**Two-handled pipe wrench, 1 inch size, jaws square to the handles**

**Who and why**
- For plumbers and heating fitters who join threaded steel pipe on site.
- They want a slim wrench that grips harder the harder they push, and that one gloved hand can work.

**What it must fit**
- Steel pipe to ISO 65: 21.3, 26.9 and 33.7 mm outside, pushed fully into the jaws.
- Jaws open to at least 36 mm, for pipe that is out of round or painted.

**Work and loads**
- 100 N m on a 33.7 mm pipe, from a push of no more than 400 N, with no lasting bend.
- Grips in one direction and frees itself on the way back, without being reset.
- Set by thumb from the smallest pipe to the largest in under 10 seconds. The setting must hold under load.
- Teeth must keep biting ordinary steel pipe (up to 200 HV).

**Size and mass**
- No longer than 380 mm at any setting.
- With the jaws shut and handles parallel: no more than 65 mm high and 24 mm thick.
- No more than 70 mm across both handles as the grip begins.
- No more than 700 g.

**Surroundings**
- Wet, gritty sites, cutting oil, damp vans.
- Nothing may come off or get lost in use.

**Volume and cost**
- 20,000 a year.
- Factory cost of no more than €12.

**The maker**
- A hand-tool maker with its own workshops. It can't coin steel parts to size, so close fits have to be made another way.

## Design

## What a 400 N push does to the jaws

To stay within 380 mm with the jaws open, I place the hand 238.5 mm behind the pivot, and the pivot 26.5 mm behind the tooth tips. From hand to pipe centre that is 238.5 + 26.5 + 16.9 = 282 mm, so 400 N gives 113 N m, and 100 N m needs 355 N.

The jaw force is far larger. The pipe drags on the teeth with 113 N m / 33.7 mm = 3.35 kN, and this drag turns the lever shut as well. Pushed home, the pipe's centre lies about 8.1 mm below the pivot:

(400 N × 238.5 mm + 3,350 N × 26.5 mm) / 8.1 mm = 22.7 kN

Everything in the load path must carry 24 kN. A 26.9 mm pipe pushed home lies only 4.7 mm below the pivot and would draw about 44 kN by the same sum, if the heel didn't land first. A lower throat must bring that down too.

The same 8.1 mm sets the stroke. With 70 mm allowed across the handles, the squeeze starts about 5 degrees open, and it ends 2.5 degrees past parallel. That moves the jaw about 1 mm at the pipe, so the gap must be set finely before each job.

## Choosing the layout

| Question | Option | At the brief's limits | Result |
|---|---|---|---|
| Setting the gap | Stepped joint, 4 mm steps | Rocking closes only about 1 mm on a pipe pushed home, so most gaps would fall between steps | Out |
| | Nut on a thread | Any gap | Chosen |
| Crossing the legs | Side by side, 12 mm each | 24 kN acts 6 mm off each leg's middle: 144 N m sideways, about 340 MPa extra on a 12 × 17.6 mm section | Out |
| | One leg through a slot in the other | Forces stay in the middle plane | Chosen |
| Carrying the pivot | Forged and bored carrier | Another die, and a long channel to cut | Out on cost |
| | Sleeve pressed from strip | Blanked, bent and pierced | Chosen |

So the hook leg is the frame, with the fixed jaw, a slotted head, a thread and a round handle. The lever leg passes up through the slot and rocks on a rivet. The sleeve carries the rivet and slides along the frame, backed by the nut.

The rivet lies on the thread's axis, so the sleeve pushes straight at the nut. A higher rivet would give small pipes more stroke, but the push would tilt the collar on a slim shank. The price is a weaker grip on small pipes, too weak for 21.3 mm, as the check against the brief shows.

## A slim head round a slot

The head is 21 mm thick with a 6.5 mm slot, which leaves two cheeks of 7.25 mm. They are about 16.9 mm high beside the slot. The jaw force acts about 25 mm below their middle, a moment of about 600 N m. I estimate about 1,000 MPa beside the slot and more in the throat and at the crank. A tempered body of 40 HRC yields at about 1,130 MPa, so throat, cheeks and ribs get a 52 HRC skin along with the teeth.

The crank's front sweeps forward under the cheeks with a 13 mm radius, as a rib on each side of the slot. The hook's tooth roots are in tension and get a 0.3 mm radius. Its last tooth gap runs out into the throat with a 6 mm radius.

Each jaw has ten teeth at 2.5 mm pitch, with flanks of 65 and 45 degrees. The two rows lean opposite ways, to bite in one direction and slip in the other.

## Getting the lever in and keeping it up

The lever goes in tail first, so the bead, grip and lug behind its jaw are forged 5.6 mm wide. The neck needs a closer fit than a forging gives. As it can't be coined, it is milled to 5.9 mm.

After fitting, the lug is spread to 8.6 mm. It then overlaps each cheek by about 1 mm and carries the inner jaw. A heel stands 3.5 mm above the collar and stops the squeeze at 2.5 degrees past parallel.

## Thread, nut and stop

The thread is 10.5 mm outside with a 3 mm pitch, so 21.3 to 33.7 mm takes 4.1 turns. Its root of 8.5 mm carries 24 kN at 423 MPa in tension. The lead angle is atan(3 / (π × 9.5)) = 5.7 degrees, which holds at any friction above 0.09. Radial play of 0.2 mm leaves room for paint and plating.

The plain handle is 7.5 mm, so the nut's 8.9 mm bore passes over it. A wire ring in a groove then keeps the nut on.

## Rivet in double shear

Each ear carries 12 kN. The rivet bends under 12 kN × 4.15 mm = 50 N m, which is about 1,200 MPa in a 7.5 mm shank, so the shank needs a hard skin. Its tail is 6 mm and stays soft for setting. That is too weak: 12 kN / 28.3 mm² = 424 MPa of shear, and annealed 42CrMo4 yields at about 240 MPa in shear. The shoulder between them bears on the ear, so setting the tail can't pinch the jaw.

## Materials and processes at 20,000 a year

Milling the hook leg from plate would start from a block of 320 × 51 × 21 mm, or 2.7 kg, for a wrench of 0.7 kg at most. Forging dies pay off.

| Piece | Material | Process | What it asks of the shape |
|---|---|---|---|
| Hook leg | 42CrMo4 | Drop forge, temper, turn, mill slot, broach, induction harden, paint, grind jaw sides | 6 degrees of draft, round slot ends, thread relief, centre hole |
| Lever leg | 42CrMo4 | Drop forge, temper to 34 HRC, mill, drill, broach, harden teeth, paint, grind jaw sides | Stock on the neck, a lug soft enough to spread |
| Sleeve | C45 strip, 2.5 mm | Blank, bend, curl, pierce, harden, paint | One thickness, a seam in the collar |
| Rivet | 42CrMo4 | Cold head, harden shank, zinc plate, set | Small head, soft tail |
| Adjusting nut | C45 | Turn, thread, knurl, harden, zinc plate | Chamfered mouths |
| Stop ring | S235 wire | Coil, cut, blacken | Open gap |

All six pieces are special. Only bar, strip and wire are bought.

## Order of assembly

1. Feed the lever leg tail first through the slot, swing it down and spread its lug.
2. Slide the sleeve over the handle, ears first and dipped 2 degrees, then tip it up to the pivot.
3. Push the rivet in and set its tail.
4. Run the nut up the thread.
5. Close the stop ring into its groove.
6. Oil, and check the full travel.

## Check against the brief

| Target | Verdict |
|---|---|
| Pipes pushed home | **Missed at full push for 33.7 mm** (stroke about 1 mm) **and 26.9 mm** (about 0.6 mm): the pieces give an estimated 0.07 mm per kN, or 22.7 × 0.07 = 1.6 mm, so the heel would land on the collar before the full jaw force is reached, and the grip stops growing. Whether they still hold is to be tested. **Missed for 21.3 mm**: its centre is only about 2 mm below the rivet, the stroke is under 0.3 mm and it may slip. It must be held at mid jaw. Before release, the hook's throat must be made to stop all pipes lower, for more stroke and less jaw force; how much lower has to be worked out, and it may keep the jaws from shutting fully |
| Opening 36 mm | Met: 40 mm |
| 100 N m from 400 N | Not shown: the leverage asks for 355 N, but the heel lands at about 1.06 mm / 0.07 = 15 kN, or 75 N m. The throat, the rivet's tail and the thread's root must be changed first, then grip and lasting bend tested |
| Frees on the way back | To be tested |
| Setting in 10 s | 4.1 turns; to be tested |
| Setting holds | Met on paper above 0.09 friction; to be tested when oily |
| Teeth | 52 HRC, about 540 HV; wear to be tested |
| Length 380 mm | Met: 320 mm shut, 344 mm fully open |
| Height 65 mm, thickness 24 mm | Met: 58.5 mm to the top of the grip, and 21 mm |
| 70 mm across handles | Met: 62 mm at the lever's end, with the handles 5 degrees open |
| 700 g | Estimated at 600 g; to be weighed |
| Wet, gritty sites | To be tested; the ground jaw sides are bare, and the teeth soon wear through their paint, so both need oil |
| Nothing comes off | Not shown: the ring holds the nut, but the rivet's tail must first be made to carry its load |
| €12 | Not costed; to be worked out piece by piece before release. The strip sleeve and the forged legs serve it |

Weak spots that stay open:

- The throat, the crank's ribs, the thread's relief and the underside of the lever's neck have little reserve. The hook's tooth roots may yield locally. All must be worked out again at the jaw force that a lower throat leaves.
- The rivet's tail must be hardened through the ear, with only its end left soft.
- The round handle only counters the squeeze. A full 400 N on it, 160 mm behind the first thread, gives about 1,060 MPa of bending at the thread's root. With up to 423 MPa of tension from the jaws on top, it would yield there, so the root must be made thicker, with nut and sleeve to match.
- The forgings' hardness must be checked before machining, as the strength depends on it.

There is also a hazard: fully squeezed, the handles are about 8 mm apart and can crush a finger, so the hand must go round both, with no finger between. Before release, the squeeze must end sooner and the grip must leave room for a gloved finger, and the throat must give back the stroke that this costs. The model has none of these changes yet: it still has the throat that lets pipes in too far, and handles that close to about 8 mm.

design.py (build123d, millimetres) builds the pieces and their assembly, and ends with product, the parts list, where each made piece names the folder of its shop programs. Its other words: bodies: what moves as one, the first standing still; joins: how the copies of a body hold; joints: a tree, each at 0 in the pose drawn; after: joints that move first; holds_by: the pair that keeps a setting, or hand, or load; stops: copies that meet at the end of a range; order: each copy with the way it comes from, and how far; show: about six seconds of the product at work; stands: false if it is held, hung or bolted down; set: formed after fitting; in_place: wound, tied or threaded where it sits; yearly: how many are made in a year; spec: the ratings, loads, sizes and flows of such a product; turn: leaves its place by turning; lead: screwed in along its way.

FILE: design.py
"""Swedish-pattern pipe wrench, 1 inch, with jaws at 90 degrees.

The legs and the sleeve share one frame: x runs from the nose along the round
handle's axis, y across, z toward the lever leg. Outlines are (x, z, corner radius).
"""
from math import radians, sin, tan

from build123d import *


LENGTH = 320
OPENING, PIPE_D = 40, 33.7  # takes a 1 inch steel pipe (ISO 65)
RATED_PUSH = 400  # N on the grip: 100 N m and more; with the teeth's drag it draws the jaws onto a pipe in the throat with up to 24 kN
DRAFT = 6
THREAD_STOCK, NECK_STOCK, TOOTH_STOCK, GRIND_STOCK = 1, 1, 2, 0.4  # forged on, to be cut away

# Jaws
JAW_X, JAW_TIP = 13, -23
TEETH, TOOTH_PITCH, TOOTH_DEPTH = 10, 2.5, 1.2
LEADING_FLANK, TRAILING_FLANK = 65, 45
JAW_TOP = JAW_TIP + TEETH * TOOTH_PITCH
GULLET_R = 0.3  # at the roots of the hook's teeth, which are in tension
RUN_OUT = [(JAW_X - TOOTH_DEPTH, 3.2, 6), (16, 7.4, 0), (22, 7.4, 0)]  # the hook's last gap sweeps out into the throat
SHUT = 0.1 - TOOTH_DEPTH  # the gap at which the teeth lie in each other
PAD_TOP_W, PAD_TIP_W = 7, 4.5
PAD_T, PAD_TAPER = 15, 6  # thickness at the top, and slope of each ground side
CROWN_FROM, CROWN_ANGLE, CROWN_R = (30, 0, 9), 45, 60

# Hook leg
HEAD_T, HEAD_EDGE, HEAD_SLOPE = 21, 1.5, 11  # over the cheeks
CHEEK_LOW, CHEEK_TOP, FOOT_Z = 8.4, 26, 6.5  # the ears slide under the cheeks, the lug over them
HEAD = [(JAW_X + 0.5, JAW_TIP + 0.5, 2.8), (13, 11.5, 8), (27, CHEEK_LOW, 15), (93, CHEEK_LOW, 6),
        (96.5, FOOT_Z, 3), (110.5, FOOT_Z, 3), (99, CHEEK_TOP, 5), (36, CHEEK_TOP, 15), (24, 28, 20),
        (5.5, 22, 19), (-2, 2, 30), (7, JAW_TIP + 0.5, 3)]
PANEL_X0, PANEL_X1, PANEL_DEPTH = 45, 84, 0.3
CRANK_T, CRANK_EDGE = 9.8, 3  # slides inside the sleeve
CRANK_BLEND = 2  # into the cheeks; the crank's front sweeps forward under them, as a rib on each side of the slot
CRANK = [(74, 18, 3.5), (66, 11, 3.5), (85.5, 7.5, 13), (96.5, -CRANK_T / 2, 6), (118, -CRANK_T / 2, 4), (118, CRANK_T / 2, 4),
         (109, CRANK_T / 2, 3), (106.5, 14, 4)]
SLOT_W, SLOT_X0, SLOT_X1 = 6.5, 25, 92.5
SLOT_FLOOR, FLOOR_R = 11.5, 1  # where the slot runs out over the crank, clear of the squeezed lever leg
HANDLE_D, HANDLE_EDGE = 7.5, 1.2
CENTRE_D, CENTRE_MOUTH, CENTRE_DEPTH = 1.6, 3.4, 3  # centre hole in the handle's end

THREAD_D, ROOT_D, PITCH, THREAD_ANGLE = 10.5, 8.5, 3, 60
SHANK_X0, THREAD_X0, THREAD_X1 = 112, 125, 192
RELIEF_X, RELIEF_D = 120, 8.6  # no deeper than the thread's root
ROOT_FLAT, NUT_FLAT, THREAD_PLAY = 1, 1, 0.2  # groove floors and radial play, with room for paint
SHANK = [(THREAD_X1 + 5, HANDLE_D / 2), (THREAD_X1, HANDLE_D / 2), (THREAD_X1 - 1.5, THREAD_D / 2),
         (THREAD_X0 + 1.5, THREAD_D / 2), (THREAD_X0 - 0.5, RELIEF_D / 2), (RELIEF_X, RELIEF_D / 2),
         (RELIEF_X - 2, THREAD_D / 2), (SHANK_X0, THREAD_D / 2), (SHANK_X0 - 2, THREAD_D / 2 + 2)]  # (x, radius)

# Lever leg
PIVOT_X = 39.5
PIVOT_HOLE = 7.7
JAW_T, JAW_EDGE, JAW_SLOPE = 15.5, 1.5, 9
INNER_JAW = [(JAW_X - 0.5, JAW_TIP + 0.5, 2.5), (19.5, JAW_TIP + 0.5, 3), (27, -10, 14), (38, -8, 10),
             (47.5, -8, 7), (48.5, 7.5, 7), (29, 7.5, 6), (23.5, 2.8, 8), (JAW_X - 0.5, JAW_TOP - 0.5, 2.5)]
SEAT_R, BOSS_T = 11, 10.4  # seats for the sleeve's ears
NECK_T, NECK_EDGE, NECK_BLEND = 5.9, 1.5, 1.5  # guided in the slot by its milled flanks, and blended into the jaw
NECK = [(26.5, 4, 2), (46, 2, 2), (48.5, 14.6, 10), (82, 15.4, 3), (82, 22.5, 3), (34.7, 22.5, 2)]  # a wide radius where it turns into the web
FLANK = [(20, 7, 0), (44.1, 7, 6.5), (51.1, 0, 0), (86, 0, 0), (86, 24, 0), (20, 24, 0)]  # its shoulder falls away round the eye
FLANK_R = 1  # between flank and shoulder
WEB_T, WEB_EDGE = 4.4, 1
HEEL_Z = 11.5  # the heel lands on the collar and keeps the handles apart
WEB = [(32, 13.5, 2), (107, 15.4, 4), (111.5, HEEL_Z, 4), (121.5, HEEL_Z, 5), (127, 16.2, 6), (240, 23.8, 60),
       (272, 20.6, 90), (303.5, 26.8, 2.5), (304.2, 34, 2), (272, 28.5, 80), (240, 31, 60), (47, 28, 2),
       (45, 29.4, 2), (39, 29.4, 2.5)]
BEAD_W, BEAD_H, BEAD_Z, BEAD_RISE = 5.6, 4.2, 27.5, 1.1  # along the web's back; it rises by this angle
GRIP_W, GRIP_H = BEAD_W, 6  # passes through the slot as forged
GRIP = [(264, 28.6), (278, 28.8), (291, 30.4), (304, 32.6)]  # (x, z) of its middle
BEAD = [*[(x, BEAD_Z + (x - PIVOT_X) * tan(radians(BEAD_RISE)), BEAD_W, BEAD_H) for x in range(45, 240, 17)],
        (248, 30, GRIP_W, 5.4), *[(x, z, GRIP_W, GRIP_H) for x, z in GRIP]]
LUG_T, LUG_EDGE = 8.6, 0.5  # spread wider than the slot after fitting: it rides on the cheeks and carries the inner jaw
LUG = [(41, CHEEK_TOP - 0.2, 1.8), (49, CHEEK_TOP - 0.2, 1.2), (49, 29.8, 1.4), (41.5, 29.8, 1.8)]

# Sleeve
SHEET, BORE = 2.5, 11
EAR_R, EAR_PLAY = 8.7, 0.2
RIM_FRONT, RIM_REAR = 6, 4.3
ROLL_X, COLLAR_X0, COLLAR_X1 = 114, 118.5, 129
ROLL_ANGLE = 60  # the arc that the sides roll in to, where the collar begins
SEAM = 0.2
BELLY = [(28, -7.8), (104, -3.8), (114, 0), (COLLAR_X1, 0)]  # centre line of the round bottom
BELLY_R = 15
SLEEVE_SIDE = [(49.5, RIM_FRONT, 2), (47, EAR_R, 2), (PIVOT_X - EAR_R, EAR_R, EAR_R - 0.1), (PIVOT_X - EAR_R, -EAR_R, EAR_R - 0.1),
               (43.5, -EAR_R, 2), (48, -16, 0), (COLLAR_X1, -16, 0), (COLLAR_X1, EAR_R, 0), (COLLAR_X0, EAR_R, 0), (COLLAR_X0, RIM_REAR, 1.2)]
SLEEVE_W = BORE + 2 * SHEET

# Rivet
RIVET_D, TAIL_D = 7.5, 6  # the shoulder keeps the ears from pinching the jaw
RIVET_HEAD_D = 9.5  # on the far side
TAIL_HEAD_D, RIVET_HEAD_H, RIVET_RIM = 7.2, 2, 0.5

# Adjusting nut and stop ring
NUT_D, NUT_L, NUT_X, NUT_CHAMFER = 16.5, 12, 139.5, 0.6
NUT_BORE, NUT_THREAD_D = ROOT_D + 2 * THREAD_PLAY, THREAD_D + 2 * THREAD_PLAY
NUT_GROOVE_X = (THREAD_X0 + PITCH / 2 - NUT_X) % PITCH  # the nut's groove lies over the leg's crest
BAND_W, BAND_DEPTH = 2.5, 0.4  # the smooth band between the two knurled ones
KNURL_DEPTH, KNURL_PIT = 0.25, 1.2  # diamond knurl, pressed in on the lathe
KNURL_COUNT, KNURL_ROWS, KNURL_STEP = 30, 4, 0.85  # pits in a ring, rings in a band, and their distance
RING_WIRE, RING_ARC = 1.5, 340
RING_SEAT_D, RING_SEAT_W = RELIEF_D, 1.85
RING_X = COLLAR_X1 + OPENING + NUT_L + 0.65  # the nut's chamfered mouth rides a little over the ring

# The lever leg rocks up until its lug meets the cheeks, and down until its heel meets the collar
HANDLE_LIFT, HANDLE_SQUEEZE = 20, 2.5
BITE_LIFT, BITE_GAP = 5, PIPE_D - 0.5  # the nut is run up with the handles this far open, so that the squeeze has room to bite
AXIS_Z = -JAW_TIP

SIDE = Plane.XZ  # the forgings' parting
PAD_SIDE = Plane((0, -PAD_T / 2, JAW_TOP), x_dir=(1, 0, 0), z_dir=(0, -1, -tan(radians(PAD_TAPER))))


def outline(corners):
    """A closed outline with rounded corners."""
    with BuildSketch() as sketch:
        with BuildLine():
            FilletPolyline([c[:2] for c in corners], radius=[c[2] for c in corners], close=True)
        make_face()
    return sketch.sketch


def turned(profile):
    """A solid of revolution about the x axis, from (x, radius) points."""
    with BuildPart() as solid:
        with BuildSketch(Plane.XY):
            Polygon(*profile, align=None)
        revolve(axis=Axis.X)
    return solid.part


def crown(thickness, slope):
    """The room that the sloping side of a jaw stays within."""
    side, reach = -thickness / 2, 50
    with BuildPart() as room:
        with BuildSketch(Plane(Location(CROWN_FROM, (0, -CROWN_ANGLE, 0)))):
            add(outline([(2 * reach, side, 0), (2 * reach, reach, 0), (-reach, reach, 0),
                         (-reach, side + reach * tan(radians(slope)), 0), (0, side, CROWN_R)]))
        extrude(amount=100, both=True)
    return room.part


def forged(corners, thickness, edge, slope=0):
    """One level of a forging: drafted from the parting, with rounded edges."""
    with BuildPart() as level:
        with BuildSketch(SIDE):
            add(outline(corners))
        extrude(amount=thickness / 2 + (1 if slope else 0))
        draft(level.faces().filter_by(Axis.Y, reverse=True), SIDE, DRAFT)
        if slope:
            add(crown(thickness, slope), mode=Mode.INTERSECT)
        rims = [e for face in level.faces() if face.normal_at().Y < -0.8 for e in face.edges()]
        fillet([e for e in rims if rims.count(e) == 1], edge)
        mirror(about=SIDE)
    return level.part


def jaw_pad(way, stock):
    """The ground flats beside the teeth; way is -1 on the hook jaw and 1 on the inner jaw."""
    face = JAW_X - way * TOOTH_STOCK
    with BuildPart() as pad:
        with BuildSketch(SIDE):
            add(outline([(face, JAW_TIP, 1), (JAW_X + way * PAD_TIP_W, JAW_TIP, 2),
                         (JAW_X + way * PAD_TOP_W, JAW_TOP, 4), (face, JAW_TOP, 1)]))
        extrude(amount=PAD_T / 2 + 1)
        draft(pad.faces().filter_by(Axis.Y, reverse=True), SIDE, DRAFT)
        split(bisect_by=PAD_SIDE.offset(stock), keep=Keep.BOTTOM)
        mirror(about=SIDE)
    return pad.part


def tooth_gaps(way):
    """What the broach takes off a jaw, as an outline. The hook's teeth lean to the throat, the inner jaw's to the tip."""
    steep, gentle = (TOOTH_DEPTH / tan(radians(a)) for a in (LEADING_FLANK, TRAILING_FLANK))
    land = (TOOTH_PITCH - steep - gentle) / 2
    rear, radius = (JAW_X + TOOTH_DEPTH, 0) if way > 0 else (JAW_X, GULLET_R)
    tooth = [(rear, land, 0), (rear - TOOTH_DEPTH, land + steep, radius), (rear - TOOTH_DEPTH, 2 * land + steep, radius), (rear, TOOTH_PITCH, 0)]
    zigzag = [(x, JAW_TIP + k * TOOTH_PITCH + z, r) for k in range(TEETH) for x, z, r in tooth]
    free, low, high = JAW_X - way * 9, JAW_TIP - 1, JAW_TOP + 2
    face = [*zigzag, (rear, high, 0), (free, high, 0)] if way > 0 else [*zigzag[:-2], *RUN_OUT]
    return [(free, low, 0), (rear, low, 0), *face]


def thread_turn(floor_d, flat, depth):
    """One turn of a thread's groove about the x axis; depth is negative in a nut."""
    r, mouth = floor_d / 2, flat + 2 * abs(depth) * tan(radians(THREAD_ANGLE / 2))
    with BuildPart() as turn:
        with BuildLine():
            Helix(PITCH, PITCH, r)
        with BuildSketch(Plane.XZ):
            Polygon((r, -flat / 2), (r + depth, -mouth / 2), (r + depth, mouth / 2), (r, flat / 2), align=None)
        sweep(is_frenet=True)
    return Rot(Y=90) * turn.part


def hook_forging(pad_stock):
    blank_r = THREAD_D / 2 + THREAD_STOCK
    with BuildPart() as leg:
        add(forged(HEAD, HEAD_T, HEAD_EDGE, HEAD_SLOPE))
        add(jaw_pad(-1, pad_stock))
        add(forged(CRANK, CRANK_T, CRANK_EDGE))
        fillet([e for e in leg.edges(Select.NEW) if e.center().Z < CHEEK_LOW + 1], CRANK_BLEND)
        add(turned([(SHANK_X0 - 3, 0), (SHANK_X0 - 3, HANDLE_D / 2), (SHANK_X0 + 3, blank_r), (THREAD_X1, blank_r),
                    (THREAD_X1 + 4, HANDLE_D / 2), (LENGTH, HANDLE_D / 2), (LENGTH, 0)]))
        fillet(leg.edges().sort_by(Axis.X)[-1], HANDLE_EDGE)
        with BuildSketch(Plane.XY):  # a shallow panel in each cheek
            with Locations(((PANEL_X0 + PANEL_X1) / 2, (PANEL_DEPTH - HEAD_T) / 2)):
                Trapezoid(PANEL_X1 - PANEL_X0, PANEL_DEPTH, 30)
            mirror(about=SIDE)
        extrude(amount=CHEEK_TOP, mode=Mode.SUBTRACT)
    return leg.part


def make_hook_leg():
    with BuildPart() as leg:
        add(hook_forging(0))
        add(turned([*SHANK, (SHANK[0][0], SHANK[-1][1])]), mode=Mode.SUBTRACT)
        with BuildSketch(SIDE):  # teeth
            add(outline(tooth_gaps(-1)))
        extrude(amount=HEAD_T, both=True, mode=Mode.SUBTRACT)
        with BuildSketch(Plane.XY):  # slot for the lever leg
            with Locations(((SLOT_X0 + SLOT_X1) / 2, 0)):
                SlotOverall(SLOT_X1 - SLOT_X0, SLOT_W)
        extrude(amount=2 * CHEEK_TOP, mode=Mode.SUBTRACT)
        with BuildSketch(Plane.YZ.offset(SLOT_X1 - SLOT_W)):
            with Locations((0, SLOT_FLOOR)):
                RectangleRounded(SLOT_W, CHEEK_TOP, FLOOR_R, align=(Align.CENTER, Align.MIN))
        extrude(amount=SHANK_X0 - SLOT_X1 + SLOT_W, mode=Mode.SUBTRACT)
        groove = thread_turn(ROOT_D, ROOT_FLAT, (NUT_THREAD_D - ROOT_D) / 2)
        with Locations([(x, 0, 0) for x in range(THREAD_X0 - PITCH, THREAD_X1 + 1, PITCH)]):
            add(groove, mode=Mode.SUBTRACT)
        with BuildSketch(Plane.YZ.offset(RING_X)):  # seat of the stop ring
            Circle(THREAD_D)
            Circle(RING_SEAT_D / 2, mode=Mode.SUBTRACT)
        extrude(amount=RING_SEAT_W / 2, both=True, mode=Mode.SUBTRACT)
        with Locations(Plane.YZ.offset(LENGTH)):
            CounterSinkHole(CENTRE_D / 2, CENTRE_MOUTH / 2, CENTRE_DEPTH, 90)
    return leg.part


def lever_forging(pad_stock, lug, lug_t):
    with BuildPart() as leg:
        for x, z, width, height in BEAD:  # the rounded back, which swells into the grip
            with BuildSketch(Plane.YZ.offset(x)):
                with Locations((0, z)):
                    Ellipse(width / 2, height / 2)
        loft()
        fillet(leg.faces().sort_by(Axis.X)[-1].edges(), 2)
        add(forged(WEB, WEB_T, WEB_EDGE))
        add(forged(lug, lug_t, LUG_EDGE))
        add(forged(NECK, NECK_T + 2 * NECK_STOCK, NECK_EDGE))
        add(forged(INNER_JAW, JAW_T, JAW_EDGE, JAW_SLOPE))
        fillet(leg.edges(Select.NEW), NECK_BLEND)
        add(jaw_pad(1, pad_stock))
    return leg.part


def neck_flanks():
    """What is milled off both sides of the neck."""
    with BuildPart() as cut:
        with BuildSketch(SIDE.offset(NECK_T / 2)):
            add(outline(FLANK))
        extrude(amount=JAW_T)
        fillet(cut.edges().group_by(Axis.Y)[-1], FLANK_R)
        mirror(about=SIDE)
    return cut.part


def make_lever_leg(lug=LUG, lug_t=LUG_T):
    with BuildPart() as leg:
        add(lever_forging(0, lug, lug_t))
        add(neck_flanks(), mode=Mode.SUBTRACT)
        with BuildSketch(SIDE):  # teeth
            add(outline(tooth_gaps(1)))
        extrude(amount=JAW_T, both=True, mode=Mode.SUBTRACT)
        with BuildSketch(SIDE.offset(BOSS_T / 2), SIDE.reverse().offset(BOSS_T / 2)):  # ear seats
            with Locations((PIVOT_X, 0)):
                Circle(SEAT_R)
        extrude(amount=JAW_T, mode=Mode.SUBTRACT)
        with Locations(SIDE * Pos(PIVOT_X, 0)):
            Hole(PIVOT_HOLE / 2)
    return leg.part


def trough(radius, height):
    """A solid with upright sides and a round bottom that follows the belly."""
    with BuildPart() as solid:
        with BuildLine(SIDE) as centre:
            FilletPolyline(BELLY, radius=BELLY_R)
        with BuildSketch(Plane(centre.line @ 0, x_dir=(0, 1, 0), z_dir=centre.line % 0)):
            Circle(radius)
            split(bisect_by=Plane.XZ)
        sweep(path=centre.line)
        with BuildSketch(SIDE):
            with BuildLine():
                FilletPolyline(BELLY, radius=BELLY_R)
                Polyline(BELLY[-1], (BELLY[-1][0], height), (BELLY[0][0], height), BELLY[0])
            make_face()
        extrude(amount=radius, both=True)
    return solid.part


def sleeve_form(radius):
    """The sleeve's inside or outside as a solid: the channel, whose sides roll in to the round collar."""
    apex = radius / sin(radians(ROLL_ANGLE))
    with BuildPart() as form:
        add(trough(radius, 2 * EAR_R))
        with Locations((ROLL_X, 0, 0)):
            Box(COLLAR_X1, SLEEVE_W, 2 * EAR_R, align=(Align.MIN, Align.CENTER, Align.MIN), mode=Mode.SUBTRACT)
        with BuildSketch(Plane.YZ.offset(ROLL_X)):
            Rectangle(radius, apex, align=Align.MIN)
        with BuildSketch(Plane.YZ.offset(COLLAR_X0)):
            with BuildLine():
                side = CenterArc((0, 0), radius, 0, ROLL_ANGLE)
                Polyline(side @ 1, (0, apex), (0, 0), side @ 0)
            make_face()
        mirror(loft(), about=SIDE)
        with BuildSketch(Plane.YZ.offset(COLLAR_X0)):
            Circle(radius)
        extrude(amount=COLLAR_X1 - COLLAR_X0)
    return form.part


def make_sleeve():
    with BuildPart() as sleeve:
        add(sleeve_form(SLEEVE_W / 2))
        add(sleeve_form(BORE / 2), mode=Mode.SUBTRACT)
        with BuildSketch(SIDE):
            add(outline(SLEEVE_SIDE))
        extrude(amount=SLEEVE_W, both=True, mode=Mode.INTERSECT)
        with Locations((COLLAR_X0, 0, 0)):  # the collar's seam
            Box(COLLAR_X1, SEAM, EAR_R, align=(Align.MIN, Align.CENTER, Align.MIN), mode=Mode.SUBTRACT)
        for side, d in ((SIDE, TAIL_D), (SIDE.reverse(), RIVET_D)):
            with BuildSketch(side):
                with Locations((PIVOT_X, 0)):
                    Circle((d + EAR_PLAY) / 2)
            extrude(amount=SLEEVE_W, mode=Mode.SUBTRACT)
    return sleeve.part


def make_rivet():
    head_r, tail_r, shoulder = RIVET_HEAD_D / 2, TAIL_HEAD_D / 2, SHEET - SLEEVE_W
    with BuildPart() as rivet:
        with BuildSketch(Plane.XZ):
            with BuildLine():
                shank = Polyline((head_r, RIVET_RIM), (head_r, 0), (RIVET_D / 2, 0), (RIVET_D / 2, shoulder), (TAIL_D / 2, shoulder),
                                 (TAIL_D / 2, -SLEEVE_W), (tail_r, -SLEEVE_W), (tail_r, -SLEEVE_W - RIVET_RIM))
                head = TangentArc((0, RIVET_HEAD_H), shank @ 0, tangent=(1, 0))
                tail = TangentArc((0, -SLEEVE_W - RIVET_HEAD_H), shank @ 1, tangent=(1, 0))
                Line(head @ 0, tail @ 0)
            make_face()
        revolve(axis=Axis.Z)
    return rivet.part


def knurl_ring():
    """One ring of diamond-shaped pits about the x axis."""
    with BuildPart() as pit:
        with BuildSketch(Plane.XY.offset(NUT_D / 2 + 0.05)):
            Rectangle(KNURL_PIT, KNURL_PIT, rotation=45)
        extrude(amount=-KNURL_DEPTH - 0.05, taper=55)
    return Compound([Rot(X=k * 360 / KNURL_COUNT) * pit.part for k in range(KNURL_COUNT)])


def make_adjusting_nut():
    with BuildPart() as nut:
        with BuildSketch(Plane.XY) as wall:
            with Locations((0, NUT_BORE / 2)):
                Rectangle(NUT_L, (NUT_D - NUT_BORE) / 2, align=Align.MIN)
            chamfer(wall.vertices().group_by(Axis.Y)[-1], NUT_CHAMFER)
            chamfer(wall.vertices().group_by(Axis.Y)[0], (NUT_THREAD_D - NUT_BORE) / 2)
            with Locations((NUT_L / 2, NUT_D / 2)):
                Rectangle(BAND_W, 2 * BAND_DEPTH, mode=Mode.SUBTRACT)
        revolve(axis=Axis.X)
        with Locations([Location((NUT_L / 2 + way * (BAND_W / 2 + (k + 1) * KNURL_STEP), 0, 0), (k * 180 / KNURL_COUNT, 0, 0))
                        for way in (-1, 1) for k in range(KNURL_ROWS)]):
            add(knurl_ring(), mode=Mode.SUBTRACT)
        groove = thread_turn(NUT_THREAD_D, NUT_FLAT, (ROOT_D - NUT_THREAD_D) / 2)
        with Locations([(NUT_GROOVE_X + x, 0, 0) for x in range(-2 * PITCH, NUT_L + 1, PITCH)]):
            add(groove, mode=Mode.SUBTRACT)
    return nut.part


def make_stop_ring():
    with BuildPart() as ring:
        with BuildSketch(Plane.XZ):
            with Locations(((RING_SEAT_D + RING_WIRE) / 2, 0)):
                Circle(RING_WIRE / 2)
        revolve(axis=Axis.Z, revolution_arc=RING_ARC)
    return ring.part


if __name__ == "__main__":
    assembly = Compound(children=[
        Location((0, 0, AXIS_Z)) * make_hook_leg(),  # Hook leg-1
        Location((0, 0, AXIS_Z)) * make_lever_leg(),  # Lever leg-1
        Location((0, 0, AXIS_Z)) * make_sleeve(),  # Sleeve-1
        Location((PIVOT_X, SLEEVE_W / 2, AXIS_Z), (-90, 0, 0)) * make_rivet(),  # Rivet-1
        Location((NUT_X, 0, AXIS_Z)) * make_adjusting_nut(),  # Adjusting nut-1
        Location((RING_X, 0, AXIS_Z), (0, 90, 0)) * make_stop_ring(),  # Stop ring-1
    ])

def nut_angle(gap):
    """How far the nut is turned when it backs the collar at this gap between the teeth."""
    return (COLLAR_X1 + gap - NUT_X) / PITCH * 360


RED = "#9c1a24 paint"  # the ground jaw pads are bright
product = {
    "name": "Swedish-pattern pipe wrench, 1 inch, 90 degrees",
    "yearly": 20000,

    "pieces": {
        "Hook leg": {"folder": "hook_leg", "material": "alloy steel 42CrMo4", "finish": RED},
        "Lever leg": {"folder": "lever_leg", "material": "alloy steel 42CrMo4", "finish": RED, "set": True},
        "Sleeve": {"folder": "sleeve", "material": "steel C45", "finish": RED},
        "Rivet": {"folder": "rivet", "material": "alloy steel 42CrMo4", "finish": "zinc steel", "set": True},
        "Adjusting nut": {"folder": "adjusting_nut", "material": "steel C45", "finish": "zinc steel"},
        "Stop ring": {"folder": "stop_ring", "material": "mild steel S235", "finish": "blackened steel"},
    },
    "bodies": {"frame": ["Hook leg-1", "Stop ring-1"], "sleeve": ["Sleeve-1", "Rivet-1"],
               "lever": ["Lever leg-1"], "nut": ["Adjusting nut-1"]},
    "joins": [["Rivet-1", "Sleeve-1", "stake"]],
    "joints": [
        {"name": "adjust", "type": "screw", "on": "frame", "moves": "nut", "at": [NUT_X, 0, AXIS_Z], "axis": [1, 0, 0],
         "pitch": PITCH, "range": [nut_angle(SHUT), nut_angle(OPENING)], "after": {"gap": SHUT}},
        # the nut only pushes the sleeve shut and backs it under load; the hand slides it open as far as the nut
        {"name": "gap", "type": "slide", "on": "frame", "moves": "sleeve", "at": [COLLAR_X0, 0, AXIS_Z], "axis": [1, 0, 0],
         "range": [SHUT, OPENING], "after": {"adjust": nut_angle(OPENING)}, "holds_by": "hand"},
        # the range is that with the jaws wide open; nearly shut, the teeth meet sooner and so do lug and crown
        {"name": "squeeze", "type": "hinge", "on": "sleeve", "moves": "lever", "at": [PIVOT_X, 0, AXIS_Z], "axis": [0, 1, 0],
         "range": [-HANDLE_LIFT, HANDLE_SQUEEZE], "after": {"adjust": nut_angle(OPENING), "gap": OPENING}, "holds_by": "hand"},
    ],
    "stops": [
        {"joint": "adjust", "at": nut_angle(SHUT), "between": ["Adjusting nut-1", "Sleeve-1"]},
        {"joint": "adjust", "at": nut_angle(OPENING), "between": ["Adjusting nut-1", "Stop ring-1"]},
        {"joint": "gap", "at": SHUT, "between": ["Lever leg-1", "Hook leg-1"]},
        {"joint": "gap", "at": OPENING, "between": ["Sleeve-1", "Adjusting nut-1"]},
        {"joint": "squeeze", "at": -HANDLE_LIFT, "between": ["Lever leg-1", "Hook leg-1"]},
        {"joint": "squeeze", "at": HANDLE_SQUEEZE, "between": ["Lever leg-1", "Sleeve-1"]},
    ],
    "order": [
        {"put": ["Hook leg-1"]},
        # tail first through the slot and swung down; its lug is then spread over the cheeks
        {"put": ["Lever leg-1"], "path": [[2, 0, -48], [-220, 0, -220]], "turn": {"at": [43, 0, AXIS_Z + 8], "axis": [0, -1, 0], "angle": 45}},
        # slid over the handle with its ears dipped under the cheeks' feet, then tipped up to the pivot
        {"put": ["Sleeve-1"], "from": [1, 0, 0], "travel": 295,
         "turn": {"at": [(COLLAR_X0 + COLLAR_X1) / 2, 0, AXIS_Z], "axis": [0, -1, 0], "angle": 2}},
        {"put": ["Rivet-1"], "from": [0, 1, 0], "travel": 25},
        {"put": ["Adjusting nut-1"], "from": [1, 0, 0], "travel": 185, "lead": PITCH, "at": [NUT_X, 0, AXIS_Z]},
        {"put": ["Stop ring-1"], "in_place": "opened"},  # closed into its seat with pliers
    ],
    "show": [
        {"move": {"adjust": nut_angle(OPENING)}, "seconds": 1.4},
        {"move": {"gap": OPENING}, "seconds": 0.6},
        {"move": {"squeeze": -15}, "seconds": 0.5},
        {"move": {"adjust": nut_angle(BITE_GAP), "gap": BITE_GAP, "squeeze": -BITE_LIFT}, "seconds": 0.8},
        {"move": {"squeeze": 0}, "seconds": 0.4},
        {"move": {"squeeze": -BITE_LIFT}, "seconds": 0.3},
        {"move": {"squeeze": 0}, "seconds": 0.3},
        {"move": {"adjust": nut_angle(0), "gap": 0}, "seconds": 1.6},
        {"move": {"adjust": 0}, "seconds": 0.5},
    ],
    "stands": False,
    "spec": {"size": [LENGTH, None, None],
             "loads": [{"on": "Lever leg-1", "newtons": RATED_PUSH, "way": [0, 0, -1], "at": [GRIP[1][0], 0, AXIS_Z + GRIP[1][1] + GRIP_H / 2]}]},  # a hard push on the lever leg's grip
}
